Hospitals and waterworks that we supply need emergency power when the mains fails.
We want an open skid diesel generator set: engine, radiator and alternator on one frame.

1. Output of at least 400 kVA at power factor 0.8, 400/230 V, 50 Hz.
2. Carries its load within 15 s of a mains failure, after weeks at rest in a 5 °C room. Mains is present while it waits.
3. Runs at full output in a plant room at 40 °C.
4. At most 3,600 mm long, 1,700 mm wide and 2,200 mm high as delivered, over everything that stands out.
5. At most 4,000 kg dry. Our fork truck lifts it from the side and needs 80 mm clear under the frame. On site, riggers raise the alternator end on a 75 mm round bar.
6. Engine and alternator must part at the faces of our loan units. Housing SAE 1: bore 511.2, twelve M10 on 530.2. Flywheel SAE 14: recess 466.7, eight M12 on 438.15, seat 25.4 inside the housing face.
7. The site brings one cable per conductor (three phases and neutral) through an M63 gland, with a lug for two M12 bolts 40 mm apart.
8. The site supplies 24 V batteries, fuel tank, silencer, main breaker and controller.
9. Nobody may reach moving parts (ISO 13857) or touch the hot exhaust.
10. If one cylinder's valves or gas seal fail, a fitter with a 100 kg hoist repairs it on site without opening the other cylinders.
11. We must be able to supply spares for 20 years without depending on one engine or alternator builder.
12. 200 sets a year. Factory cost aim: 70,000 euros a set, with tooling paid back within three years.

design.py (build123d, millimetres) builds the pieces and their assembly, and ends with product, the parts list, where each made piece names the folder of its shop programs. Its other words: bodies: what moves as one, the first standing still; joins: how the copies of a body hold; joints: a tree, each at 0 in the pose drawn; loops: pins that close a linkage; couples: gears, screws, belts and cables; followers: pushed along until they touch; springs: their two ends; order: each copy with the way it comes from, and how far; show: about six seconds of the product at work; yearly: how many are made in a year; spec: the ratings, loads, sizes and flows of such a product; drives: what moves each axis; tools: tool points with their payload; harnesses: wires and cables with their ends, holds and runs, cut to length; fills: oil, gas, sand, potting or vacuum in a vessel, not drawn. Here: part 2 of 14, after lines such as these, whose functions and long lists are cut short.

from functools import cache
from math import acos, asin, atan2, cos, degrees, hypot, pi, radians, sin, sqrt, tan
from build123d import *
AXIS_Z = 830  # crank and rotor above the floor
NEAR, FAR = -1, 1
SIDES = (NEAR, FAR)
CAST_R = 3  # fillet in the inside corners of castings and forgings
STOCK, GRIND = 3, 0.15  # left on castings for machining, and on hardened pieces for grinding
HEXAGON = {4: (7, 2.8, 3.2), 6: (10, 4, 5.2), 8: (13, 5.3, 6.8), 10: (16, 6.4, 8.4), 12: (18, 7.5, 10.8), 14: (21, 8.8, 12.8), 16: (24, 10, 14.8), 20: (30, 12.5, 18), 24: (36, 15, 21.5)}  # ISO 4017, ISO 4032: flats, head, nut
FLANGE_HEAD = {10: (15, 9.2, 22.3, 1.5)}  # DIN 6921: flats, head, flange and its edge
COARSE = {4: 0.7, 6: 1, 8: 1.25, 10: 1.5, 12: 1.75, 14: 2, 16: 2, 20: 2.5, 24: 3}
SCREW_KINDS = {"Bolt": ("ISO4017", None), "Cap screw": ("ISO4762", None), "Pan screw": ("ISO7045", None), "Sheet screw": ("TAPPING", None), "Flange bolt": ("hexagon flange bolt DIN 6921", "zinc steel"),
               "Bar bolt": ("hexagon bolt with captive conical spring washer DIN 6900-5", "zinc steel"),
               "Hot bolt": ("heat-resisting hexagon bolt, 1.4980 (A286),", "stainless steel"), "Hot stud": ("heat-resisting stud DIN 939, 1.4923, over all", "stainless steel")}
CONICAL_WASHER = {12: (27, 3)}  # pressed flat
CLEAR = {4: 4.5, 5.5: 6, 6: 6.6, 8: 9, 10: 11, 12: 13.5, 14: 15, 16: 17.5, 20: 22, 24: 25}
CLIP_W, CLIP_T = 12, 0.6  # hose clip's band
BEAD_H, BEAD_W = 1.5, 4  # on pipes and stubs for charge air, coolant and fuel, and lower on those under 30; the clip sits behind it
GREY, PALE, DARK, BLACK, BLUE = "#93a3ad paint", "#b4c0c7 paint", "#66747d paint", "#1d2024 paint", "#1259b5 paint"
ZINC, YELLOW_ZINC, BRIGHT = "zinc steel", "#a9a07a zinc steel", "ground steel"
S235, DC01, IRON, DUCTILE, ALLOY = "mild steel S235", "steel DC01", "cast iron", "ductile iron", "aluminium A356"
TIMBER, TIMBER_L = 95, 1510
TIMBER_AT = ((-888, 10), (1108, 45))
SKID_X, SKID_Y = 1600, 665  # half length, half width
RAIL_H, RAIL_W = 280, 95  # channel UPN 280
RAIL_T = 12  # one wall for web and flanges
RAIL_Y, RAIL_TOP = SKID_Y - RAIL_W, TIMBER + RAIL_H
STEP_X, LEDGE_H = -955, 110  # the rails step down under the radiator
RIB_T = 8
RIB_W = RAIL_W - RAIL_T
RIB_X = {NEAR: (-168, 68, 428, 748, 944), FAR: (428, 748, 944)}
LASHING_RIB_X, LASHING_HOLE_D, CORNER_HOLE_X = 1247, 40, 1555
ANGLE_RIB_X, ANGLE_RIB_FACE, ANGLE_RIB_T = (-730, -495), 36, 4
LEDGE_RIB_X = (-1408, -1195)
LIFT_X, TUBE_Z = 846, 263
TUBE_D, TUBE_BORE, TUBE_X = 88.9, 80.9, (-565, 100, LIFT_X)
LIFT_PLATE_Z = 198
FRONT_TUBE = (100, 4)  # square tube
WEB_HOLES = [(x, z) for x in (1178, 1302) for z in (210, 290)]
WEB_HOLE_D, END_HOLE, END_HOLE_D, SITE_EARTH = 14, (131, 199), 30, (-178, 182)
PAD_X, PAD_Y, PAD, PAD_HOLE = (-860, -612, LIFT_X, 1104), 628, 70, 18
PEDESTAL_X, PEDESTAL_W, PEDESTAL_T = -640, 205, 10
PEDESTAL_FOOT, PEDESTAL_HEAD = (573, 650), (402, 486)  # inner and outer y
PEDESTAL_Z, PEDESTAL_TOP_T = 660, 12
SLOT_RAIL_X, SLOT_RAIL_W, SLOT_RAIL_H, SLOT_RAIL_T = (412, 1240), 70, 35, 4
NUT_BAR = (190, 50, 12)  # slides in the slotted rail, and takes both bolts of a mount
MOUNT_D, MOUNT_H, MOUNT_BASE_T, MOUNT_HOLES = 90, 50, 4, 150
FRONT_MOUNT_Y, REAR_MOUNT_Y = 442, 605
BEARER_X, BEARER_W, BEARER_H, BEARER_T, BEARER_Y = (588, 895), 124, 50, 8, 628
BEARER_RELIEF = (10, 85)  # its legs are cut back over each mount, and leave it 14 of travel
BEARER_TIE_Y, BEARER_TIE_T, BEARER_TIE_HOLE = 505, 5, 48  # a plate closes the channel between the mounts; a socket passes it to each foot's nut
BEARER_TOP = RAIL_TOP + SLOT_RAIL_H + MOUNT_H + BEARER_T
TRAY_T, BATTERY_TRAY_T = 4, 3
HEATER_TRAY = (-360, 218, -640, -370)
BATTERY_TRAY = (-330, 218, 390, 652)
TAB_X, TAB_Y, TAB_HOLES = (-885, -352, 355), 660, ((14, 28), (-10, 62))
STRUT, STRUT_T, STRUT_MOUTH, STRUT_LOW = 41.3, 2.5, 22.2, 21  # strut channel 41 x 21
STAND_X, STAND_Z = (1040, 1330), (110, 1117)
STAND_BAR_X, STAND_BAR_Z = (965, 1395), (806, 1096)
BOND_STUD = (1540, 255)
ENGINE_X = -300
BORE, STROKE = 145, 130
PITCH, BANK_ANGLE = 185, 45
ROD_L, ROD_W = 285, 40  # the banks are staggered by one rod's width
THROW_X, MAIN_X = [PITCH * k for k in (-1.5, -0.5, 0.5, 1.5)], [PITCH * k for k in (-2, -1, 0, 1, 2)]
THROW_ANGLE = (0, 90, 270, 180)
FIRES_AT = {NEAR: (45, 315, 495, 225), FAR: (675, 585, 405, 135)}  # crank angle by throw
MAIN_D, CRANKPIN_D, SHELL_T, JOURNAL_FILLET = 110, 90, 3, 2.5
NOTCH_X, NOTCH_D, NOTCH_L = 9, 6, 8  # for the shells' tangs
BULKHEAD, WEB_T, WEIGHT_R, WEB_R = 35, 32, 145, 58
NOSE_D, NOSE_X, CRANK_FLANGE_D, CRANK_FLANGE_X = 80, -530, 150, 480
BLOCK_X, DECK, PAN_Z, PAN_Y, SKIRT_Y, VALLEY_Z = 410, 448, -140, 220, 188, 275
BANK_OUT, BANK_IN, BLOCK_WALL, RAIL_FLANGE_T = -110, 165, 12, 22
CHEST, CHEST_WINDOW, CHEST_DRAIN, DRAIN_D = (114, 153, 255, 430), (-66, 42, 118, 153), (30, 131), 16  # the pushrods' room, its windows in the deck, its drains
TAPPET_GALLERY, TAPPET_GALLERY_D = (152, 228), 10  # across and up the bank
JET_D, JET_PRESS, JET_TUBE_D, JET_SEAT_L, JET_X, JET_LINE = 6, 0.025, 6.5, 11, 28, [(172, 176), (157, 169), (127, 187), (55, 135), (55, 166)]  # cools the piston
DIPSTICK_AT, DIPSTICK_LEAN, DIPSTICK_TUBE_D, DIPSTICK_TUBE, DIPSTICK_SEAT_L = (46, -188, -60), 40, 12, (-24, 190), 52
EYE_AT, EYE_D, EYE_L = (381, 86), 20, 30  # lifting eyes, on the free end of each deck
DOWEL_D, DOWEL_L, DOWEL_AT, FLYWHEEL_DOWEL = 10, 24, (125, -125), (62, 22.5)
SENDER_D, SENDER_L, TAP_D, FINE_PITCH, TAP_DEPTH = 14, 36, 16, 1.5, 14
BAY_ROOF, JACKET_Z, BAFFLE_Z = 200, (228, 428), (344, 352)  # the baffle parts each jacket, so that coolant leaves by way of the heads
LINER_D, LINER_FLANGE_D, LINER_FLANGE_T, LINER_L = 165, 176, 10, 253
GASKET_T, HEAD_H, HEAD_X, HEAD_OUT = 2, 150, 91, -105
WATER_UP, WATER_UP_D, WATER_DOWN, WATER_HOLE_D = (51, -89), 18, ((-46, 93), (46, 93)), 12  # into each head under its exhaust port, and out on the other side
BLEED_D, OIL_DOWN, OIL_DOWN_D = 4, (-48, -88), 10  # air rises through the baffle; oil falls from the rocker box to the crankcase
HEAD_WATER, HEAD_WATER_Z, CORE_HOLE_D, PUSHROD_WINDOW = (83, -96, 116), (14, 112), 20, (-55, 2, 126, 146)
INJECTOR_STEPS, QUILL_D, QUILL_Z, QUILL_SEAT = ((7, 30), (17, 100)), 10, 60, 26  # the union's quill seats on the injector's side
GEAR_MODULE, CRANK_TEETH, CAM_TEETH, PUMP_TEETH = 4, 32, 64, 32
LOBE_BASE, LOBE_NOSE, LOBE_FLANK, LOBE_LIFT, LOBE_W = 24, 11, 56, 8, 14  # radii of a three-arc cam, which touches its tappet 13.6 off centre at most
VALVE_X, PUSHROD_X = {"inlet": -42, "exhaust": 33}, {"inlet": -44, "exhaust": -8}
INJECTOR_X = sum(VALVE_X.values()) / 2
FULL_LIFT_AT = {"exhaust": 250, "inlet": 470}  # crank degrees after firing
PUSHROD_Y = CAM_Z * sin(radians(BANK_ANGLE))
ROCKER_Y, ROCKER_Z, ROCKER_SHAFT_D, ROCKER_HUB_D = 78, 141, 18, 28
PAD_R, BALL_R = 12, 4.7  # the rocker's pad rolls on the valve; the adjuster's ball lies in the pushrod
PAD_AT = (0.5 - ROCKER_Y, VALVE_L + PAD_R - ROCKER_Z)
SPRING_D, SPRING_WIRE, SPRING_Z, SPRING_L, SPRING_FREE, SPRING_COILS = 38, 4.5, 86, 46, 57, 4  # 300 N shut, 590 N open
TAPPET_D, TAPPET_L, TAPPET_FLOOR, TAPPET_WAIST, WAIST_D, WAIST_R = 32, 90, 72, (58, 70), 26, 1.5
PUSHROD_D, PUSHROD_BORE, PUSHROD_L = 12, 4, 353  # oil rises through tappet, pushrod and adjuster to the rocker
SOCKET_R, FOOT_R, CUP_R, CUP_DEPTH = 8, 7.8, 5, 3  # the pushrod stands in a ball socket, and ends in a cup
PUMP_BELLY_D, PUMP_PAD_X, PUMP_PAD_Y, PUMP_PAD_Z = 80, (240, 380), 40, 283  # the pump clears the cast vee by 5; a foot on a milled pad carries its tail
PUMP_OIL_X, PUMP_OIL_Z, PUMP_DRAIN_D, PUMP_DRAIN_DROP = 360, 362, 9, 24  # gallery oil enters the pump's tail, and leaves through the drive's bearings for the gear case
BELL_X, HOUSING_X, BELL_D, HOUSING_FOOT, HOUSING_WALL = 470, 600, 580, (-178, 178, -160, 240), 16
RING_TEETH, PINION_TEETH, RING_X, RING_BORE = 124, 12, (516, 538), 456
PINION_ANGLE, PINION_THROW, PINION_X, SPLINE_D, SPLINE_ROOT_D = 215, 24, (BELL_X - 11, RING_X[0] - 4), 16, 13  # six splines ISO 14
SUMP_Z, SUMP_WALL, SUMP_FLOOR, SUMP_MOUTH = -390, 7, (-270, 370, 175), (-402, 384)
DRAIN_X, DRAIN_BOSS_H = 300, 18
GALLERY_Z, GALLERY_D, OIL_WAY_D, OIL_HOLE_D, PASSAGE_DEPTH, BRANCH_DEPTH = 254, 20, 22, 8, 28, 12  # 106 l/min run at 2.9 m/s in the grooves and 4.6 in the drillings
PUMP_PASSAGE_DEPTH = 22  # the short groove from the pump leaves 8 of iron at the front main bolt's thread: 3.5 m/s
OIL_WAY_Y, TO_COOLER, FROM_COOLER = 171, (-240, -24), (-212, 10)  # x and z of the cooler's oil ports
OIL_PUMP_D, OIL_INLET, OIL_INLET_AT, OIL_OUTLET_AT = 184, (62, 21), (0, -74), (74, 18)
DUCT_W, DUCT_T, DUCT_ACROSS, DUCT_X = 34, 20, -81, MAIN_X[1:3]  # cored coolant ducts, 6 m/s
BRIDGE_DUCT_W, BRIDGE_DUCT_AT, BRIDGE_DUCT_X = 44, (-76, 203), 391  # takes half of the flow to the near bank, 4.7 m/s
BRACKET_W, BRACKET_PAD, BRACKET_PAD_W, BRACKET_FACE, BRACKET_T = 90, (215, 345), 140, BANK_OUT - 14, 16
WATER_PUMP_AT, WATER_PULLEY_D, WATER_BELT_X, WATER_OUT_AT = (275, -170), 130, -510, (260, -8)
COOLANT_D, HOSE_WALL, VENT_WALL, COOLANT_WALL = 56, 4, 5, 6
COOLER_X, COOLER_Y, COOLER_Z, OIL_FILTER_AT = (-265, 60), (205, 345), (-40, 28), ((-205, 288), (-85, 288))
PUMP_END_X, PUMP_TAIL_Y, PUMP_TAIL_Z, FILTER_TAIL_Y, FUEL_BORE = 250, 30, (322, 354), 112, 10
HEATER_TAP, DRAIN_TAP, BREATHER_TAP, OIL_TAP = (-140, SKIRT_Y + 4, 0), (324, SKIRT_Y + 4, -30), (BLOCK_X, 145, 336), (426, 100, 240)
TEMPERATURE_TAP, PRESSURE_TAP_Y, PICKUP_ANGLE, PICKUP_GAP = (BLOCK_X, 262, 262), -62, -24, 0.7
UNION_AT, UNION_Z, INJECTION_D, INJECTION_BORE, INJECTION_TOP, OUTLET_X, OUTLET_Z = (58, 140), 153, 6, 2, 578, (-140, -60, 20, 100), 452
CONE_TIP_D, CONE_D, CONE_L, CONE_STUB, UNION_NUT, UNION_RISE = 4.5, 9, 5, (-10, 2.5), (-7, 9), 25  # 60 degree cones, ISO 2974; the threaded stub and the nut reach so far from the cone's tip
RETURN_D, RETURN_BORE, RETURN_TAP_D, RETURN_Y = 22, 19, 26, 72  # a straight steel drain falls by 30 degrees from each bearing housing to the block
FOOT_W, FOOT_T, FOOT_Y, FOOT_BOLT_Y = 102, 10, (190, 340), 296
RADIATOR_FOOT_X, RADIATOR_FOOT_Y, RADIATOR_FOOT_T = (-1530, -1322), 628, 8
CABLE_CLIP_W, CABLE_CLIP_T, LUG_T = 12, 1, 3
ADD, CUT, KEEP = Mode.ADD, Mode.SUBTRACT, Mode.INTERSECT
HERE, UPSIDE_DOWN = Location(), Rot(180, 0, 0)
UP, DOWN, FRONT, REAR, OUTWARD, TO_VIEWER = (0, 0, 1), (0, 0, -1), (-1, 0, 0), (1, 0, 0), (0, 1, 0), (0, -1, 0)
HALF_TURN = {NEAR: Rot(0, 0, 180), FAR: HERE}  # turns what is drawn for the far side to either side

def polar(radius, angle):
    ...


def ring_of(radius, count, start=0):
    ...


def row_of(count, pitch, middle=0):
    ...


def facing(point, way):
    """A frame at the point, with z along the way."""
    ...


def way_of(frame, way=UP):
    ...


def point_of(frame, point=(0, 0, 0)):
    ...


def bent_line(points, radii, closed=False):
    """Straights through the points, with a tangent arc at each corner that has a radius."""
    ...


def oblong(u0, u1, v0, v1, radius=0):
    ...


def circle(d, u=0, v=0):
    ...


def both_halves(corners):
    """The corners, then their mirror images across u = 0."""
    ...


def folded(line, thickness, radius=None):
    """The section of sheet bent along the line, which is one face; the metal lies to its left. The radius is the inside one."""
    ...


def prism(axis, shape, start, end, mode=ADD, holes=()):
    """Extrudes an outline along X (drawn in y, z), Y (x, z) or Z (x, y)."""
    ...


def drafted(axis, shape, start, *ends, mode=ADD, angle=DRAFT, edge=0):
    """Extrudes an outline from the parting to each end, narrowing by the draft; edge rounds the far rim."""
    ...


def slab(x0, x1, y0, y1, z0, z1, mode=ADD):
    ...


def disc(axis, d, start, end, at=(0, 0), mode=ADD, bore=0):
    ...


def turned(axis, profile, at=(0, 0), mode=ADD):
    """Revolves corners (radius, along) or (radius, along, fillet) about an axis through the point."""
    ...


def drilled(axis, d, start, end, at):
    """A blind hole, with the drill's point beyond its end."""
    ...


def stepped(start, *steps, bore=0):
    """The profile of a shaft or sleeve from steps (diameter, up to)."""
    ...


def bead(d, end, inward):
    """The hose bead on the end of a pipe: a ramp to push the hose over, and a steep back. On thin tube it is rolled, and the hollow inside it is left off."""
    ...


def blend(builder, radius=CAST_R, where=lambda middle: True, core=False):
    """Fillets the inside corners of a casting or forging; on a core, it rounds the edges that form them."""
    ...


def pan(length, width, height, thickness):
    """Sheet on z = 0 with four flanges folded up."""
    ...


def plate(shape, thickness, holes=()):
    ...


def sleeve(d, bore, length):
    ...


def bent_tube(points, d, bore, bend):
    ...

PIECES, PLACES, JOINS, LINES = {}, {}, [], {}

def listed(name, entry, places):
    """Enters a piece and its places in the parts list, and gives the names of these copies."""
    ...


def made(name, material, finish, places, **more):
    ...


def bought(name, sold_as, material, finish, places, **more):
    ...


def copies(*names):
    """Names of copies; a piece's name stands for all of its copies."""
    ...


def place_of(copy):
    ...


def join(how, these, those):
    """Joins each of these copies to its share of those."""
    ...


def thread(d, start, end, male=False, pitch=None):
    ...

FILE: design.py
def fine_thread(d, seat=HERE, male=False, length=TAP_DEPTH):
    """The thread of a union or sender, down from its seat."""
    return thread(d, point_of(seat), point_of(seat, (0, 0, -length)), male, FINE_PITCH)


def stub_thread(tip):
    """The thread for an injection pipe's nut."""
    return thread(SENDER_D, *[point_of(tip, (0, 0, z)) for z in CONE_STUB], True, FINE_PITCH)


def put(names, way=None, travel=300, **more):
    names = copies(names) if isinstance(names, str) else copies(*names)
    return [{"put": names, **({"from": way, "travel": travel} if way else {}), **more}]


def put_each(names, way=UP, travel=300, then=None):
    """Each copy comes along a way of its own frame; those that come alike share a step. The moves that lead on into the open may depend on where it stands."""
    alike = {}
    for copy in copies(names) if isinstance(names, str) else copies(*names):
        onward = then(*point_of(place_of(copy))) if callable(then) else then or ()
        alike.setdefault((way_of(place_of(copy), way), *onward), []).append(copy)
    return [step for (first, *onward), group in alike.items() for step in (put(group, path=[tuple(travel * v for v in first), *onward]) if onward else put(group, first, travel))]


def to_its_side(x, y, z):
    return [(0, 300 if y > 0 else -300, 0)]


def aside(group, steps, way, travel=600, **more):
    return [{"group": group, "steps": steps}, *put("@" + group, way, travel, **more)]


class Screws:
    """A set of like screws. A seat is the frame under a head, z pointing out; with a grip, each has a nut that far down."""

    # Class 8.8, and 10.9 on what turns, unless a set says otherwise; all but those on the exhaust go in with thread locker. The list names neither
    def __init__(self, d, length, seats, grip=None, kind="Bolt"):
        self.d, self.length, self.seats, self.kind = d, length, seats, kind
        (standard, material), size = SCREW_KINDS[kind], "" if kind == "Sheet screw" else "M"
        described = {"material": material, "finish": ZINC, "threads": [thread(d, (0, 0, 0), (0, 0, -length), True)]} if material else {}
        self.names = listed(f"{kind} {size}{d}x{length}", {"bought": f"{standard} {size}{d}x{length}", **described}, seats)
        self.nuts = nuts(d, [seat * Pos(0, 0, -grip) * Rot(180, 0, 0) for seat in seats]) if grip else []

    def seen_from(self, place, which=slice(None)):
        """The seats, in the coordinates of the piece that stands at this place."""
        return [place.inverse() * seat for seat in self.seats[which]]

    def depths(self):
        """How far under the head a blind hole is tapped, and drilled."""
        return self.length + 2 * COARSE[self.d], self.length + 4 * COARSE[self.d]

    def holes(self, builder, place, profile, which=slice(None)):
        box = builder.part.bounding_box(optimal=False)
        reaches = lambda head, tip: all(low - 1 <= max(ends) and min(ends) <= high + 1 for low, high, *ends in zip(box.min, box.max, head, tip))
        with Locations(*[seat for seat in self.seen_from(place, which) if reaches(point_of(seat), point_of(seat, (0, 0, -self.length)))]):
            turned("Z", profile, mode=CUT)

    def clear(self, builder, place):
        """Clearance holes in the piece that stands at this place."""
        self.holes(builder, place, stepped(-self.length, (CLEAR[self.d], 0)))

    def tap(self, builder, place):
        """Tapped holes, or pilot holes for sheet screws."""
        self.holes(builder, place, stepped(-self.length - 3, (0.8 * self.d if self.kind == "Sheet screw" else self.d, 0)))

    def blind(self, builder, place, which=slice(None)):
        """Tapped holes that end in the metal, drilled deeper than their thread."""
        tapped, drilled = self.depths()
        self.holes(builder, place, stepped(-drilled, (self.d - COARSE[self.d], -tapped), (self.d, 0)), which)

    def threads(self, place, start, which=slice(None)):
        """The tapped holes of a bought unit, from so far under the heads."""
        return [thread(self.d, *[point_of(place.inverse() * seat, (0, 0, -z)) for z in (start, self.length + 3)]) for seat in self.seats[which]]

    def steps(self, which=slice(None), then=None, nuts_then=None):
        return put_each(self.names[which], UP, self.length + 5, then) + put_each(self.nuts[which], UP, self.length, nuts_then)


def nuts(d, places):
    return listed(f"Nut M{d}", {"bought": f"ISO4032 M{d}"}, places)


def seats(frames, points, way):
    return [frame * facing(point, way) for frame in ([frames] if isinstance(frames, Location) else frames) for point in points]


def clips(hose, d, places, stubs):
    """Hose clips on a hose of that outside diameter, which is pushed over its stubs."""
    # Only the stubs for breathers, and for air on its way to the turbochargers, are without the bead behind which the clip sits
    names = bought(f"Hose clip {d}", f"{'worm-drive' if d > 30 else 'spring band'} hose clip {d}, band {CLIP_W}", "stainless steel 304", ZINC, places, flexible=True)
    for name, stub in zip(names, stubs):
        JOINS.extend([[name, hose, "clamp"], [hose, stub, "press"]])
    return names


def laid_hose(name, points, bend, bore, finish, stubs, place=HERE, wall=HOSE_WALL):
    """A soft hose along its corners, clipped at each end that has a stub."""
    LINES[name] = points, bore + 2 * wall, bore, bend
    hose, = bought(name, f"braided rubber hose {bore} x {bore + 2 * wall}, cut to {bent_line(points, [bend] * len(points)).length:.0f}", "rubber NBR", finish, place)
    bands = clips(hose, bore + 2 * wall, [place * facing(end, Vector(then) - Vector(end)) * Pos(0, 0, 9) for end, then in (points[:2], points[:-3:-1])][:len(stubs)], stubs)
    return put([hose], in_place="threaded") + put(bands, in_place="opened")


def make_line(name):
    """A hose or pipe, from its corners, diameter, bore and radius of bend."""
    return bent_tube(*LINES[name])


def beaded_line(name, ends=slice(None)):
    (points, d, *_), tube = LINES[name], make_line(name)
    with BuildPart() as line:
        add(tube)
        for end, then in (points[:2], points[:-3:-1])[ends]:
            bead(d, end, Vector(then) - Vector(end))
    return line.part


def hose_seat(d, length):
    """What is cut off a tube's end to leave a seat of this diameter behind a bead: corners (radius, along)."""
    return [(d / 2 - 1, 0), (d / 2 + BEAD_H, BEAD_W - 1.5), (d / 2 + BEAD_H, BEAD_W), (d / 2, BEAD_W), (d / 2, length), (d / 2 + 4, length), (d / 2 + 4, 0)]


def seated_line(name):
    (points, *_), tube = LINES[name], make_line(name)
    with BuildPart() as line:
        add(tube)
        with Locations(*[facing(end, Vector(then) - Vector(end)) for end, then in (points[:2], points[:-3:-1])]):
            turned("Z", hose_seat(*HOSE_SEATS[name]), mode=CUT)
    return line.part


def make_bolt(d, length):
    flats, head, _ = HEXAGON[d]
    with BuildPart() as bolt:
        with BuildSketch():
            RegularPolygon(flats / 2, 6, major_radius=False)
        extrude(amount=head)
        disc("Z", d, 0, -length)
    return bolt.part


def make_flange_bolt(d, length):
    flats, head, flange, edge = FLANGE_HEAD[d]
    with BuildPart() as bolt:
        with BuildSketch():
            RegularPolygon(flats / 2, 6, major_radius=False)
        extrude(amount=head)
        turned("Z", [(0, -length), (d / 2, -length), (d / 2, 0), (flange / 2, 0), (flange / 2, edge), (d / 2, head / 2.5), (0, head / 2.5)])
    return bolt.part


def make_bar_bolt(d, length):
    washer, thickness = CONICAL_WASHER[d]
    plain = make_bolt(d, length + thickness)
    with BuildPart() as bolt:
        disc("Z", washer, 0, thickness)
        with Locations((0, 0, thickness)):
            add(plain)
    return bolt.part


def make_nut(d):
    flats, _, height = HEXAGON[d]
    with BuildPart() as nut:
        with BuildSketch():
            RegularPolygon(flats / 2, 6, major_radius=False)
            Circle(d / 2, mode=CUT)
        extrude(amount=height)
    return nut.part


def make_cap_screw(d, length):
    with BuildPart() as screw:
        turned("Z", stepped(-length, (d, 0), (HEXAGON[d][0], d)))
        prism("Z", ring_of(0.47 * d, 6), d / 2, d, CUT)
    return screw.part


def make_pan_screw(d, length):
    with BuildPart() as screw:
        turned("Z", [(0, -length), (d / 2, -length), (d / 2, 0), (d, 0), (d, 0.78 * d, 0.4 * d), (0, 0.78 * d)])
        with PolarLocations(0, 2, angular_range=180):  # cross recess
            slab(-d / 2, d / 2, -d / 8, d / 8, 0.4 * d, d, CUT)
    return screw.part


def make_sheet_screw(d, length):
    with BuildPart() as screw:
        turned("Z", [(0, -length), (0.1 * d, -length), (d / 2, 0.8 * d - length), (d / 2, 0), (0.95 * d, 0), (0.95 * d, 0.83 * d, 0.35 * d), (0, 0.83 * d)])
        with PolarLocations(0, 2, angular_range=180):  # cross recess
            slab(-d / 2, d / 2, -d / 8, d / 8, 0.4 * d, d, CUT)
    return screw.part


def make_hose_clip(d):
    high, half = (8, 9) if d > 30 else (4, 3)
    with BuildPart() as clip:
        disc("Z", d + 2 * CLIP_T, -CLIP_W / 2, CLIP_W / 2)
        prism("Y", oblong(d / 2 - 3, d / 2 + high, -5, 5, 2), -half, half, holes=[oblong(d / 2 - 2.5, d / 2 + high - CLIP_T, CLIP_T - 5, 5 - CLIP_T, 2 - CLIP_T)])  # its lock
        disc("Z", d, -CLIP_W, CLIP_W, mode=CUT)
    return clip.part

# ---------------------------------------------------------------- Skid

def make_timber():
    return plate(oblong(-TIMBER / 2, TIMBER / 2, -TIMBER_L / 2, TIMBER_L / 2), TIMBER)


def channel(height, hand=1):
    """The section of a rail, its back on u = 0."""
    return [(hand * u, v) for u, v in ((0, 0), (RAIL_W, 0), (RAIL_W, RAIL_T), (RAIL_T, RAIL_T), (RAIL_T, height - RAIL_T), (RAIL_W, height - RAIL_T), (RAIL_W, height), (0, height))]


def side_rail(side):
    with BuildPart() as rail:
        prism("X", channel(RAIL_H, side), STEP_X, SKID_X - RIB_T)
        disc("Y", TUBE_BORE, 0, side * RAIL_T, (LIFT_X, TUBE_Z - TIMBER), CUT)
        with Locations(*[(x, side * (PAD_Y - RAIL_Y)) for x in PAD_X]):
            disc("Z", PAD_HOLE, 0, RAIL_T, mode=CUT)
        disc("Z", PAD_HOLE, RAIL_H - RAIL_T, RAIL_H, (CORNER_HOLE_X, side * (PAD_Y - RAIL_Y)), CUT)
        if side == NEAR:
            with Locations(*[(x, 0, z - TIMBER) for x, z in WEB_HOLES]):
                disc("Y", WEB_HOLE_D, 0, -RAIL_T, mode=CUT)
        else:
            STAND_BOLTS.clear(rail, place_of("Far rail-1"))
    return rail.part


def make_near_rail():
    return side_rail(NEAR)


def make_far_rail():
    return side_rail(FAR)


def make_ledge():
    with BuildPart() as ledge:
        prism("X", channel(LEDGE_H), -LEDGE_L / 2, LEDGE_L / 2)
        with Locations(*[(x - LEDGE_X, RADIATOR_FOOT_Y - RAIL_Y) for x in RADIATOR_FOOT_X]):  # through both flanges, for either side
            disc("Z", RADIATOR_BOLTS.d, 0, LEDGE_H, mode=CUT)
    return ledge.part


def make_end_member():
    with BuildPart() as member:
        prism("Y", channel(RAIL_H, -1), -RAIL_Y, RAIL_Y)
        disc("X", END_HOLE_D, 0, -RAIL_T, (END_HOLE[0], END_HOLE[1] - TIMBER), CUT)
        SITE_EARTH_BOLT.clear(member, place_of("End member-1"))
        BOND_BOLT.tap(member, place_of("End member-1"))
    return member.part


def make_front_member():
    side, wall = FRONT_TUBE
    with BuildPart() as member:
        prism("Y", oblong(-side / 2, side / 2, 0, side, 2 * wall), -RAIL_Y, RAIL_Y, holes=[oblong(wall - side / 2, side / 2 - wall, wall, side - wall, wall)])
    return member.part


def make_cross_tube():
    return sleeve(TUBE_D, TUBE_BORE, 2 * RAIL_Y)


def upright_plate(width, height):
    with BuildPart() as upright:
        slab(-RIB_T / 2, RIB_T / 2, 0, width, 0, height)
    return upright.part


def make_rail_cap():
    return upright_plate(RAIL_W, RAIL_H)


def make_ledge_cap():
    return upright_plate(RAIL_W, LEDGE_H)


def make_rib():
    return upright_plate(RIB_W, RAIL_H - 2 * RAIL_T)


def make_lashing_rib():
    plain = make_rib()
    with BuildPart() as rib:
        add(plain)
        disc("X", LASHING_HOLE_D, -RIB_T, RIB_T, (RIB_W / 2, RAIL_H / 2 - RAIL_T), CUT)
    return rib.part


def make_ledge_rib():
    return upright_plate(RIB_W, LEDGE_H - 2 * RAIL_T)


def make_angle_rib():
    with BuildPart() as rib:
        prism("Z", folded([(0, 0), (0, RIB_W), (-ANGLE_RIB_FACE, RIB_W)], ANGLE_RIB_T), RAIL_T - RAIL_H / 2, RAIL_H / 2 - RAIL_T)
        with Locations(*[(-23, 0, z) for z in row_of(3, 108)]):
            disc("Y", 11, 0, RIB_W, mode=CUT)
        disc("X", LASHING_HOLE_D, -ANGLE_RIB_T, ANGLE_RIB_T, (RIB_W / 2, 0), CUT)  # one blank for all four
    return rib.part


def make_lifting_plate():
    half = LIFT_X - RIB_X[FAR][1] - RIB_T / 2
    with BuildPart() as doubler:
        prism("Y", oblong(-half, half, LIFT_PLATE_Z - TUBE_Z, RAIL_TOP - RAIL_T - TUBE_Z), -RIB_T, 0, holes=[circle(TUBE_BORE)])
    return doubler.part


def make_lifting_sleeve():
    return sleeve(TUBE_D, TUBE_BORE, RIB_W - RIB_T)


def make_closing_plate():
    with BuildPart() as closer:
        slab(RIB_T / 2, RIB_X[NEAR][1] - RIB_X[NEAR][0] - RIB_T / 2, 0, RIB_T, 0, RAIL_H - 2 * RAIL_T)
    return closer.part


def make_anchor_pad():
    return plate(oblong(-PAD / 2, PAD / 2, -PAD / 2, PAD / 2, 3), RIB_T, [circle(PAD_HOLE)])


def make_pedestal_cheek():
    rise, heel = PEDESTAL_Z - RAIL_TOP, PEDESTAL_FOOT[0]
    with BuildPart() as cheek:
        prism("X", [(0, 0), (PEDESTAL_FOOT[1] - heel, 0), (PEDESTAL_HEAD[1] - heel, rise), (PEDESTAL_HEAD[0] - heel, rise)], -PEDESTAL_T / 2, PEDESTAL_T / 2)
    return cheek.part


def make_pedestal_web():
    length = int((PEDESTAL_Z - RAIL_TOP - RIB_T * sin(radians(PEDESTAL_LEAN))) / cos(radians(PEDESTAL_LEAN)))
    with BuildPart() as web:
        slab(PEDESTAL_T - PEDESTAL_W / 2, PEDESTAL_W / 2 - PEDESTAL_T, 0, RIB_T, 0, length)
    return web.part


def make_pedestal_top():
    return plate(oblong(-PEDESTAL_W / 2 - 3, PEDESTAL_W / 2 + 3, -50, 50, 3), PEDESTAL_TOP_T, [circle(12, x) for x in row_of(2, MOUNT_HOLES)])


def lipped_channel(width, height, mouth, wall):
    return folded([(-mouth / 2, height), (-width / 2, height), (-width / 2, 0), (width / 2, 0), (width / 2, height), (mouth / 2, height)], wall)


def make_slotted_rail():
    with BuildPart() as rail:
        prism("X", lipped_channel(SLOT_RAIL_W, SLOT_RAIL_H, STRUT_MOUTH, SLOT_RAIL_T), 0, SLOT_RAIL_X[1] - SLOT_RAIL_X[0])
    return rail.part


def make_nut_bar():
    length, width, thickness = NUT_BAR
    return plate(oblong(-length / 2, length / 2, -width / 2, width / 2, 5), thickness, [circle(MOUNT_BOLTS.d, x) for x in row_of(2, MOUNT_HOLES)])


def make_strut_nut():
    with BuildPart() as nut:
        prism("X", both_halves([(17, -9), (17, -3), (14, 0)]), -10, 10)  # strut nut 34 x 20
        disc("Z", 12, -9, 0, mode=CUT)
    return nut.part


def make_heater_tray():
    x0, x1, y0, y1 = HEATER_TRAY
    with BuildPart() as sheet:
        prism("Y", folded([(0, 0), (x1 - x0, 0), (x1 - x0, 30)], TRAY_T), 0, y1 - y0)
        HEATER_BOLTS.clear(sheet, place_of("Heater tray-1"))
    return sheet.part


def make_battery_tray():
    x0, x1, y0, y1 = BATTERY_TRAY
    with BuildPart() as sheet:
        pan(x1 - x0, y1 - y0, 25, BATTERY_TRAY_T)
    return sheet.part


def make_rail_tab():
    with BuildPart() as tab:
        prism("Y", [(-42, 0), (42, 0), (42, 115, 5), (-42, 115, 5)], -TRAY_T, 0, holes=[circle(14, -22, 97), *[circle(14.5, *at) for at in TAB_HOLES]])
    return tab.part


def make_mount():
    with BuildPart() as mount:
        with BuildSketch():
            Ellipse(MOUNT_HOLES / 2 + 20, MOUNT_D / 2 + 6)
            with GridLocations(MOUNT_HOLES, 0, 2, 1):
                Circle(CLEAR[12] / 2, mode=CUT)
        extrude(amount=MOUNT_BASE_T)
        turned("Z", [(0, 0), (38, 0), (38, 12), (MOUNT_D / 2, 12), (MOUNT_D / 2, MOUNT_H, 10), (8, MOUNT_H), (8, MOUNT_H + 36), (0, MOUNT_H + 36)])
    return mount.part


def make_bearer():
    half, (rise, length) = BEARER_W / 2, BEARER_RELIEF
    with BuildPart() as bearer:
        prism("Y", folded([(half, -BEARER_H), (half, 0), (-half, 0), (-half, -BEARER_H)], BEARER_T, 10), -BEARER_Y, BEARER_Y)
        for side in SIDES:
            prism("X", [(side * (BEARER_Y - back), up - BEARER_H) for back, up in ((0, 0), (0, rise), (length, rise), (length + 3 * rise, 0))], -half, half, CUT)
        with GridLocations(0, 2 * REAR_MOUNT_Y, 1, 2):
            disc("Z", CLEAR[16], 0, -BEARER_T, mode=CUT)
        FOOT_BOLTS.clear(bearer, place_of("Bearer-1"))
        for screws in (POST_FOOT_BOLTS, CONNECTOR_SCREWS):
            screws.tap(bearer, place_of("Bearer-1"))
    return bearer.part


def make_bearer_tie():
    half = BEARER_W / 2 - BEARER_T
    return plate(oblong(-half, half, -BEARER_TIE_Y, BEARER_TIE_Y), BEARER_TIE_T, [circle(BEARER_TIE_HOLE, 0, side * FOOT_BOLT_Y) for side in SIDES])


def make_stand_post():
    with BuildPart() as post:
        prism("Z", lipped_channel(STRUT, STRUT_LOW, STRUT_MOUTH, STRUT_T), 0, STAND_Z[1] - STAND_Z[0])
        STAND_BAR_SCREWS.clear(post, place_of("Stand post-1"))
    return post.part


def make_stand_bar():
    with BuildPart() as bar:
        prism("X", [(v, u, r) for u, v, r in lipped_channel(STRUT, STRUT_LOW, STRUT_MOUTH, STRUT_T)], 0, STAND_BAR_X[1] - STAND_BAR_X[0])
    return bar.part


def on_rails(xs, y, z):
    return [Pos(x, side * y, z) * HALF_TURN[side] for side in SIDES for x in (xs[side] if isinstance(xs, dict) else xs)]


LEDGE_L, LEDGE_X = SKID_X + STEP_X - 2 * RIB_T, (STEP_X - SKID_X) / 2
PEDESTAL_LEAN = degrees(atan2(PEDESTAL_FOOT[0] - PEDESTAL_HEAD[0], PEDESTAL_Z - RAIL_TOP))
WEB_Y, FLANGE_Z = RAIL_Y + RAIL_T, TIMBER + RAIL_T
made("Timber", "pine", "pine", [Pos(x, y, 0) for x, y in TIMBER_AT])
RAILS = made("Near rail", S235, GREY, Pos(0, -RAIL_Y, TIMBER)) + made("Far rail", S235, GREY, Pos(0, RAIL_Y, TIMBER))
made("Ledge", S235, GREY, [Pos(LEDGE_X, -RAIL_Y, TIMBER + LEDGE_H) * Rot(180, 0, 0), Pos(LEDGE_X, RAIL_Y, TIMBER)])
made("End member", S235, GREY, Pos(SKID_X, 0, TIMBER))
made("Front member", S235, GREY, Pos(LEDGE_RIB_X[0] - 20, 0, TIMBER))
made("Cross tube", S235, GREY, [facing((x, -RAIL_Y, TUBE_Z), (0, 1, 0)) for x in TUBE_X])
made("Rail cap", S235, GREY, on_rails([STEP_X - RIB_T / 2, SKID_X - RIB_T / 2], RAIL_Y, TIMBER))
made("Ledge cap", S235, GREY, on_rails([RIB_T / 2 - SKID_X], RAIL_Y, TIMBER))
RIBS = made("Rib", S235, GREY, on_rails(RIB_X, WEB_Y, FLANGE_Z))
made("Lashing rib", S235, GREY, on_rails([LASHING_RIB_X], WEB_Y, FLANGE_Z))
made("Ledge rib", S235, GREY, on_rails(LEDGE_RIB_X, WEB_Y, FLANGE_Z))
made("Angle rib", S235, GREY, [Pos(x, side * WEB_Y, TIMBER + RAIL_H / 2) * Rot(90 - 90 * side, 0, 0) for side in SIDES for x in ANGLE_RIB_X])
made("Lifting plate", S235, GREY, on_rails([LIFT_X], SKID_Y, TUBE_Z))
made("Lifting sleeve", S235, GREY, [facing((LIFT_X, side * WEB_Y, TUBE_Z), (0, side, 0)) for side in SIDES])
made("Closing plate", S235, GREY, Pos(RIB_X[NEAR][0], -SKID_Y, FLANGE_Z))
made("Anchor pad", S235, GREY, on_rails(PAD_X, PAD_Y, FLANGE_Z))
made("Pedestal cheek", S235, GREY, on_rails(row_of(2, PEDESTAL_W - PEDESTAL_T, PEDESTAL_X), PEDESTAL_FOOT[0], RAIL_TOP))
made("Pedestal web", S235, GREY, [place * Rot(PEDESTAL_LEAN, 0, 0) for place in on_rails([PEDESTAL_X], PEDESTAL_FOOT[0], RAIL_TOP)])
made("Pedestal top", S235, GREY, on_rails([PEDESTAL_X], FRONT_MOUNT_Y, PEDESTAL_Z))
bought("Slotted rail", "anchor channel 70 x 35 x 4, cut to 828", S235, GREY, [Pos(SLOT_RAIL_X[0], side * REAR_MOUNT_Y, RAIL_TOP) for side in SIDES])
made("Heater tray", S235, GREY, Pos(HEATER_TRAY[0], HEATER_TRAY[2], RAIL_TOP))
made("Battery tray", S235, DARK, Pos(sum(BATTERY_TRAY[:2]) / 2, sum(BATTERY_TRAY[2:]) / 2, RAIL_TOP))
made("Rail tab", S235, GREY, [Pos(x, TAB_Y, RAIL_TOP) for x in TAB_X])
REAR_MOUNTS = on_rails(BEARER_X, REAR_MOUNT_Y, RAIL_TOP + SLOT_RAIL_H)
FRONT_MOUNTS = on_rails([PEDESTAL_X], FRONT_MOUNT_Y, PEDESTAL_Z + PEDESTAL_TOP_T)
bought("Mount", "bonded rubber bell mount 90, stud M16, 600 kg", "zinc steel", YELLOW_ZINC, REAR_MOUNTS + FRONT_MOUNTS, grams=950, threads=[thread(16, (0, 0, MOUNT_H), (0, 0, MOUNT_H + 36), male=True)])
MOUNT_BOLTS = Screws(12, 25, seats(REAR_MOUNTS + FRONT_MOUNTS, [(x, 0, MOUNT_BASE_T) for x in row_of(2, MOUNT_HOLES)], UP))
made("Nut bar", S235, ZINC, [mount * Pos(0, 0, -SLOT_RAIL_T - NUT_BAR[2]) for mount in REAR_MOUNTS])
made("Bearer", S235, GREY, [Pos(x, 0, BEARER_TOP) for x in BEARER_X])
made("Bearer tie", S235, GREY, [Pos(x, 0, BEARER_TOP - BEARER_H) for x in BEARER_X])
bought("Stand post", "strut channel 41 x 21 x 2.5, cut to 1007", "galvanised steel DX51D", ZINC, [Pos(x, RAIL_Y - STRUT_LOW, STAND_Z[0]) for x in STAND_X])
bought("Stand bar", "strut channel 41 x 21 x 2.5, cut to 430", "galvanised steel DX51D", ZINC, [Pos(STAND_BAR_X[0], RAIL_Y - 2 * STRUT_LOW, z) for z in STAND_BAR_Z])
STAND_BOLTS = Screws(12, 25, seats(HERE, [(x, WEB_Y, z) for x in STAND_X for z in (170, 310)], (0, 1, 0)))
STAND_BAR_SCREWS = Screws(12, 16, seats(HERE, [(x, RAIL_Y - STRUT_LOW + STRUT_T, z) for z in STAND_BAR_Z for x in STAND_X], (0, 1, 0)), kind="Cap screw")
STRUT_NUTS = bought("Strut nut", "strut nut M12", "zinc steel", ZINC,
                    [Pos(point_of(seat, (0, 0, -RAIL_T - STRUT_T))) * Rot(-90, 0, 90) for seat in STAND_BOLTS.seats]
                    + [Pos(point_of(seat, (0, 0, -2 * STRUT_T))) * Rot(-90, 0, 0) for seat in STAND_BAR_SCREWS.seats], threads=[thread(12, (0, 0, 0), (0, 0, -9))])
SITE_EARTH_BOLT = Screws(12, 45, seats(HERE, [(SKID_X - RAIL_T, *SITE_EARTH)], FRONT), grip=RAIL_T)
BOND_BOLT = Screws(12, 25, seats(HERE, [(*BOND_STUD, RAIL_TOP + LUG_T)], UP))

for rail in RAILS:
    join("weld", ["End member", "Cross tube"], rail)
for ledge in copies("Ledge"):
    join("weld", "Front member", ledge)
for name in ("Rail cap", "Lashing rib", "Angle rib", "Lifting plate", "Lifting sleeve", "Anchor pad", "Pedestal cheek", "Slotted rail"):
    join("weld", name, RAILS)
join("weld", [*RIBS[:len(RIB_X[NEAR])], "Closing plate", "Heater tray"], "Near rail")
join("weld", [*RIBS[len(RIB_X[NEAR]):], "Battery tray", "Rail tab"], "Far rail")
join("weld", "Ledge", ["Rail cap-1", "Rail cap-3"])
for name, base in (("Ledge cap", "Ledge"), ("Ledge rib", "Ledge"), ("Pedestal cheek", "Pedestal web"), ("Pedestal cheek", "Pedestal top")):
    join("weld", name, base)
for timber in copies("Timber"):
    join("rests", RAILS, timber)

SKID_STEPS = (
    put("Timber")
    + aside("skid", put("Near rail") + put(["End member", "Cross tube"], UP) + put("Far rail", OUTWARD) + put("Rail cap", UP) + put("Ledge", UP) + put("Front member", UP) + put("Ledge cap", UP)
            + put_each("Anchor pad", OUTWARD) + put_each("Lifting sleeve") + put_each(["Rib", "Lashing rib", "Ledge rib", "Angle rib"], OUTWARD) + put_each("Lifting plate", OUTWARD) + put("Closing plate", (0, -1, 0))
            + put("Pedestal cheek", UP) + put("Pedestal web", UP) + put("Pedestal top", UP) + put(["Slotted rail", "Heater tray", "Battery tray", "Rail tab"], UP), UP)
    + SITE_EARTH_BOLT.steps(then=[(-100, 0, 0), (0, 0, 300)]) + put("Nut bar", REAR, 850) + put("Mount", UP) + MOUNT_BOLTS.steps())
STAND_STEPS = (put("Stand post", UP) + put(STRUT_NUTS[:4], UP, 1000) + STAND_BOLTS.steps() + put("Stand bar", REAR, 450) + put(STRUT_NUTS[4:], REAR, 450) + STAND_BAR_SCREWS.steps())


# ---------------------------------------------------------------- Engine: block, crank train and valve gear

ENGINE = Pos(ENGINE_X, 0, AXIS_Z)
BANKS = {NEAR: Rot(BANK_ANGLE, 0, 0), FAR: Rot(0, 0, 180) * Rot(BANK_ANGLE, 0, 0)}
BLOCK_TAPS = [facing((x, side * y, z), REAR if x == BLOCK_X else (0, side, 0)) for (x, y, z), side in ((HEATER_TAP, NEAR), (DRAIN_TAP, NEAR), (DRAIN_TAP, FAR), (BREATHER_TAP, NEAR), (BREATHER_TAP, FAR))]
BLOCK_TAP_D = TAP_D, RETURN_TAP_D, RETURN_TAP_D, TAP_D, TAP_D
TEMPERATURE_SEAT, DIPSTICK = facing(TEMPERATURE_TAP, REAR), Pos(DIPSTICK_AT) * Rot(DIPSTICK_LEAN, 0, 0)
EYES = [bank * Pos(*EYE_AT, DECK) for bank in BANKS.values()]
DOWELS = [facing((end * BLOCK_X, side * DOWEL_AT[0], DOWEL_AT[1]), (end, 0, 0)) for end in SIDES for side in SIDES] + [facing((CRANK_FLANGE_X, *polar(*FLYWHEEL_DOWEL)), REAR)]
DRAIN_SEAT = facing((DRAIN_X, 0, SUMP_Z + 1.5), DOWN)
PUMP_OIL_TAP, PUMP_OIL_PORT = Pos(PUMP_OIL_X, 0, PUMP_PAD_Z), facing((PUMP_END_X, 0, PUMP_OIL_Z), REAR)
QUILL_RUN = Vector(UNION_AT[0] - INJECTOR_X, UNION_AT[1], UNION_Z - QUILL_Z)
QUILL = facing((*UNION_AT, UNION_Z), QUILL_RUN) * Pos(0, 0, -QUILL_SEAT)
UNION_TIP = Pos(*UNION_AT, UNION_Z) * Rot(-BANK_ANGLE, 0, 0) * Pos(0, 0, UNION_RISE)
PUMP_OUTLETS = [Pos(hand * x, 0, OUTLET_Z) for x in OUTLET_X for hand in SIDES]
PICKUP = Rot(-PICKUP_ANGLE, 0, 0) * Pos(sum(RING_X) / 2, 0, BELL_D / 2 - 12)
OIL_TAPS = [Pos(OIL_TAP[0], y, OIL_TAP[2]) for y in (-OIL_TAP[1], OIL_TAP[1], PRESSURE_TAP_Y)]
BRACKET_FOOT = PEDESTAL_Z + PEDESTAL_TOP_T + MOUNT_H - AXIS_Z
SHOULDER_Z = SKIRT_Y + BANK_OUT / sin(radians(BANK_ANGLE))
THROWS = [Pos(x, 0, 0) * Rot(angle, 0, 0) for x, angle in zip(THROW_X, THROW_ANGLE)]
CYLINDER_X = [x - ROD_W / 2 for x in THROW_X]
DECK_HOLES = [(WATER_UP, WATER_UP_D, BAFFLE_Z[0] - 6), *[(at, WATER_HOLE_D, JACKET_Z[1] - 1) for at in WATER_DOWN], (OIL_DOWN, OIL_DOWN_D, BAY_ROOF - 8), (WATER_DOWN[1], BLEED_D, BAFFLE_Z[0] - 1)]
PINION_AT = polar(GEAR_MODULE * (RING_TEETH + PINION_TEETH) / 2, PINION_ANGLE)
LOBE_REACH = LOBE_BASE + LOBE_LIFT - LOBE_NOSE
LOBE_OPENS = degrees(acos(((LOBE_FLANK - LOBE_NOSE) ** 2 - (LOBE_FLANK - LOBE_BASE) ** 2 - LOBE_REACH ** 2) / (2 * (LOBE_FLANK - LOBE_BASE) * LOBE_REACH)))
LOBE_BLENDS = degrees(asin((LOBE_FLANK - LOBE_BASE) * sin(radians(LOBE_OPENS)) / (LOBE_FLANK - LOBE_NOSE)))


def on_bank(across, up):
    """(y, z) in the engine of a point on the far bank."""
    return tuple((BANKS[FAR] * Pos(0, across, up)).position)[1:]

class EngineCylinder:
    """Where one cylinder's pieces stand, with the crank as drawn."""

    def __init__(self, side, throw):
        self.side, self.throw = side, throw
        self.bore = BANKS[side] * Pos(-side * THROW_X[throw] - ROD_W / 2, 0, 0)
        self.frame = ENGINE * self.bore
        self.head = self.frame * Pos(0, 0, DECK + GASKET_T)
        _, across, up = (BANKS[side].inverse() * Rot(THROW_ANGLE[throw], 0, 0) * Pos(0, 0, STROKE / 2)).position
        self.rod = self.frame * Pos(0, across, up) * Rot(degrees(asin(across / ROD_L)), 0, 0)
        self.piston = self.frame * Pos(0, 0, up + sqrt(ROD_L ** 2 - across ** 2))
        self.drop = ROD_L + STROKE / 2 - up - sqrt(ROD_L ** 2 - across ** 2)


def rocked(rise):
    """The rocker's angle and the valve's lift when the tappet has risen so far."""
    arm = hypot(PUSHROD_Y - ROCKER_Y, BALL_DROP)
    tilt = asin((rise - BALL_DROP) / arm) + asin(BALL_DROP / arm)
    return degrees(tilt), PAD_AT[1] * (1 - cos(tilt)) - PAD_AT[0] * sin(tilt)


def sagitta(radius, d=PUSHROD_BORE):
    """How much of a ball, or of its socket, a hole takes away."""
    return radius - sqrt(radius ** 2 - d ** 2 / 4)


class ValveGear:
    """Where one valve and what works it stand, with the camshaft as drawn."""

    def __init__(self, cylinder, kind):
        self.cylinder, self.kind = cylinder, kind
        self.lobe_x = point_of(cylinder.bore, (PUSHROD_X[kind], 0, 0))[0]
        to_go = (FIRES_AT[cylinder.side][cylinder.throw] + FULL_LIFT_AT[kind]) / 2
        self.lobe_angle, off = to_go - cylinder.side * BANK_ANGLE, abs((to_go + 180) % 360 - 180)
        self.rise = (LOBE_REACH * cos(radians(off)) + LOBE_NOSE - LOBE_BASE if off < LOBE_BLENDS else (LOBE_FLANK - LOBE_BASE) * (1 - cos(radians(max(LOBE_OPENS - off, 0)))))
        self.tilt, self.lift = rocked(self.rise)
        self.tappet = cylinder.frame * Pos(PUSHROD_X[kind], PUSHROD_Y, PUSHROD_Y + LOBE_BASE + self.rise)
        self.rocker = cylinder.head * Pos(0, ROCKER_Y, ROCKER_Z) * Rot(self.tilt, 0, 0)
        self.foot, self.ball = self.tappet * Pos(0, 0, PUSHROD_FOOT + FOOT_R), self.rocker * Pos(PUSHROD_X[kind], PUSHROD_Y - ROCKER_Y, -BALL_DROP)
        _, across, up = point_of(self.foot.inverse() * self.ball)
        self.pushrod = self.foot * Rot(-degrees(atan2(across, up)), 0, 0) * Pos(0, 0, -FOOT_R)
        self.valve = cylinder.head * Pos(VALVE_X[kind], 0, -self.lift)
        self.spring = cylinder.head * Pos(VALVE_X[kind], 0, SPRING_Z)


PUSHROD_FOOT = TAPPET_FLOOR + sagitta(SOCKET_R) - sagitta(FOOT_R)
BALL_DROP = DECK + GASKET_T + ROCKER_Z - (PUSHROD_Y + LOBE_BASE + PUSHROD_FOOT + PUSHROD_L - CUP_DEPTH + BALL_R)  # the adjuster's ball lies so far under the rocker's shaft
CYLINDERS = [EngineCylinder(side, throw) for side in SIDES for throw in range(4)]
VALVES = [ValveGear(cylinder, kind) for cylinder in CYLINDERS for kind in VALVE_X]
JET_END = facing((JET_X, *JET_LINE[0]), Vector(0, *JET_LINE[1]) - Vector(0, *JET_LINE[0]))
JET_SEATS = [cylinder.bore * JET_END for cylinder in CYLINDERS]
HEADS, HEAD_ROWS = [cylinder.head for cylinder in CYLINDERS], [ENGINE * bank * Pos(0, 0, DECK + GASKET_T) for bank in BANKS.values()]


def tang(bore, mode=ADD):
    """The lug that locates a bearing shell at its parting, or the notch for it."""
    back = bore / 2 + SHELL_T
    if mode == CUT:
        disc("Z", NOTCH_D, 0, NOTCH_L, (NOTCH_X, back - 1), CUT)
    else:
        prism("X", [(back - 2, 0), (back + 1.2, 0), (back - 2, NOTCH_L)], NOTCH_X - 2, NOTCH_X + 2)


def passage_outline(line, width):
    """A passage with round ends along its corners."""
    return bent_line(line, [width] * len(line)).offset_2d(width / 2)


def passage(line, width, start, end, mode=CUT):
    prism("X", passage_outline(line, width), start, end, mode)


def dowel_holes(frames, d=DOWEL_D):
    with Locations(*frames):
        disc("Z", d, -DOWEL_L / 2 - 2, DOWEL_L / 2, mode=CUT)


def block_section(stock=0):
    valley_y = VALLEY_Z - BANK_IN / sin(radians(BANK_ANGLE))
    return [(PAN_Y, PAN_Z - stock), (PAN_Y, PAN_Z + RAIL_FLANGE_T, 4), (SKIRT_Y, PAN_Z + RAIL_FLANGE_T + 4, 8), (SKIRT_Y, SHOULDER_Z, 30), on_bank(BANK_OUT, DECK + stock), on_bank(BANK_IN, DECK + stock), (valley_y, VALLEY_Z, 20)]


def block_body(stock=0):
    """The outside of the casting, which parts on y = 0."""
    end = BLOCK_X + stock
    with BuildPart() as pad:
        drafted("Y", oblong(-BRACKET_PAD_W / 2, BRACKET_PAD_W / 2, BRACKET_PAD[0] - 30, BRACKET_PAD[1], 8), BANK_OUT + 1, BRACKET_FACE - stock, angle=3)
        split(bisect_by=Plane(origin=(0, BRACKET_FACE, BRACKET_PAD[0]), z_dir=(0, *polar(1, BANK_ANGLE - 5))))
    with BuildPart() as body:
        prism("X", both_halves(block_section(stock)), -end, end)
        for side in SIDES:
            with GridLocations(PITCH / 2, 0, 9, 1):  # ribs on the skirt
                prism("Z", [(x, side * (SKIRT_Y + y), r) for x, y, r in both_halves([(14, -1, 0), (14, 0, 0), (9, 0, CAST_R), (8, 12, 4)])], PAN_Z + 6, SHOULDER_Z + 34)
        with Locations(*[BANKS[side] * Pos(-side * (PEDESTAL_X - ENGINE_X + 1), 0, 0) for side in SIDES]):  # pads for the brackets
            add(pad)
        drafted("Y", oblong(*COOLER_X, COOLER_Z[0] - 35, COOLER_Z[1], 8), SKIRT_Y - 1, COOLER_Y[0] + stock, angle=3)  # pad for the oil cooler
        for tap, d in zip(BLOCK_TAPS[:3], BLOCK_TAP_D):
            with Locations(tap):
                drafted("Z", circle(d + 20), -5, stock, angle=10)
        slab(*PUMP_PAD_X, -PUMP_PAD_Y - 20, PUMP_PAD_Y + 20, VALLEY_Z - 1, PUMP_PAD_Z + STOCK + 1)
        drafted("Y", oblong(DIPSTICK_AT[0] - 18, DIPSTICK_AT[0] + 18, DIPSTICK_AT[2] - 22, DIPSTICK_AT[2] + 36, 17), 1 - SKIRT_Y, -SKIRT_Y - 12, angle=10)
    return body.part


def crankcase_core():
    """The four crank bays, with the ribs that carry oil and water left standing."""
    inner_y, rib = SKIRT_Y - BLOCK_WALL, OIL_WAY_D / 2 + 6
    bay = both_halves([(inner_y, PAN_Z - 10), (inner_y, SHOULDER_Z + 5, 30), (*on_bank(BANK_OUT + BLOCK_WALL, BAY_ROOF), 6), (*on_bank(BANK_IN - BLOCK_WALL, BAY_ROOF), 6)])
    with BuildPart() as core:
        with Locations(*[(x, 0) for x in THROW_X]):
            prism("X", bay, (BULKHEAD - PITCH) / 2, (PITCH - BULKHEAD) / 2)
        disc("X", GALLERY_D + 18, -BLOCK_X, BLOCK_X, (0, GALLERY_Z), CUT)
        blend(core, 8, lambda middle: middle.Z > 0 and round(middle.X, 1) in THROW_X, core=True)
        blend(core, 5, lambda middle: middle.Z > PAN_Z, core=True)
        slab(MAIN_X[0], MAIN_X[-1], -inner_y, inner_y, PAN_Z - 10, -40)
        prism("X", oblong(OIL_WAY_Y - rib, SKIRT_Y, TO_COOLER[1] - rib, FROM_COOLER[1] + rib, 8), -BLOCK_X, MAIN_X[1], CUT)
        disc("X", CORE_HOLE_D + 14, MAIN_X[1], HEATER_TAP[0] + 19, (20 - SKIRT_Y, HEATER_TAP[2]), CUT)
    return core.part


def bank_core():
    """The two water rooms round one bank's liners, with the bolts' columns left standing; the barrels; and the pushrods' room."""
    with BuildPart() as core:
        for heights in ((JACKET_Z[0], BAFFLE_Z[0]), (BAFFLE_Z[1], JACKET_Z[1])):
            prism("Z", oblong(14 - BLOCK_X, BLOCK_X - 14, BANK_OUT + BLOCK_WALL, CHEST[0] - 10, 12), *heights)
        prism("X", oblong(*CHEST, 8), 14 - BLOCK_X, BLOCK_X - 14)
        blend(core, 5, core=True)
        for y0, y1 in ((BANK_OUT - 10, -62), (62, CHEST[0] - 1)):
            with Locations(*[(x - ROD_W / 2, 0) for x in MAIN_X], (EYE_AT[0] + 2, 0)):
                prism("Z", [(-32, y0, 15), (32, y0, 15), (32, y1, 15 * (y1 < 0)), (-32, y1, 15 * (y1 < 0))], JACKET_Z[1] - 55, JACKET_Z[1], CUT)
        with Locations(*[(x - ROD_W / 2, 0) for x in MAIN_X]):  # the holes to the heads are drilled through these
            prism("Z", oblong(-59, 59, BANK_OUT - 10, WATER_UP[1] + 15, 15), BAFFLE_Z[1], JACKET_Z[1], CUT)
        with Locations(*[(x + OIL_DOWN[0], 0) for x in CYLINDER_X]):  # and the rocker boxes' drains through these
            prism("Z", oblong(-12, 12, BANK_OUT - 10, OIL_DOWN[1] + 11, 11), JACKET_Z[0], BAFFLE_Z[0], CUT)
        for y, z in JACKET_BOLT_AT:  # bosses behind the front plate's upper bolts
            with Locations(BANKS[FAR if y > 0 else NEAR].inverse()):
                disc("X", 20, -BLOCK_X, 25 - BLOCK_X, (y, z), CUT)
        for hand in SIDES:
            with Locations((hand * (PEDESTAL_X - ENGINE_X), 0)):
                drafted("Y", oblong(-80, 80, BRACKET_PAD[0], BAFFLE_Z[0] - 6, 12), BANK_OUT + BLOCK_WALL, BANK_OUT + BLOCK_WALL + 6, mode=CUT, angle=30)
        with Locations(*[(x, 0) for x in CYLINDER_X]):
            disc("Z", LINER_D - 2 * STOCK, BAY_ROOF, DECK + 10)
            prism("Z", oblong(*CHEST_WINDOW, 12), CHEST[3] - 10, DECK + 10)
    return core.part


def duct_cores():
    """Coolant runs from the oil cooler into the far jacket, through the rear wall to the near one, and into this from the preheater."""
    riser, (tap_x, _, tap_z) = [on_bank(DUCT_ACROSS, 145), on_bank(DUCT_ACROSS, JACKET_Z[0] + 10)], HEATER_TAP
    with BuildPart() as cores:
        disc("X", CORE_HOLE_D, MAIN_X[1], tap_x + 12, (20 - SKIRT_Y, tap_z))
        passage([(-y, z) for y, z in ((riser[0][0], tap_z - 8), *riser)], DUCT_W, MAIN_X[1] - DUCT_T / 2, MAIN_X[1] + DUCT_T / 2, ADD)
        for x in DUCT_X:
            passage([(COOLER_Y[0] + 20, WATER_OUT_AT[1]), (riser[0][0], WATER_OUT_AT[1]), *riser], DUCT_W, x - DUCT_T / 2, x + DUCT_T / 2, ADD)
        passage(both_halves([on_bank(BRIDGE_DUCT_AT[0], JACKET_Z[0] + 22), on_bank(*BRIDGE_DUCT_AT)]), BRIDGE_DUCT_W, BRIDGE_DUCT_X - DUCT_T / 2, BRIDGE_DUCT_X + DUCT_T / 2, ADD)
    return cores.part


def front_passages():
    """Corners, width and depth of what is milled into the block's front: pump to cooler, cooler to gallery, gallery to tappets. The front plate, bedded in sealant, closes them."""
    return [([OIL_OUTLET_AT, (122, OIL_OUTLET_AT[1]), (150, TO_COOLER[1]), (OIL_WAY_Y, TO_COOLER[1])], OIL_WAY_D + 1, PUMP_PASSAGE_DEPTH), ([(OIL_WAY_Y, FROM_COOLER[1]), (40, GALLERY_Z), (0, GALLERY_Z)], OIL_WAY_D + 1, PASSAGE_DEPTH),
            (both_halves([on_bank(*TAPPET_GALLERY), (24, GALLERY_Z)]), TAPPET_GALLERY_D + 1, BRANCH_DEPTH)]
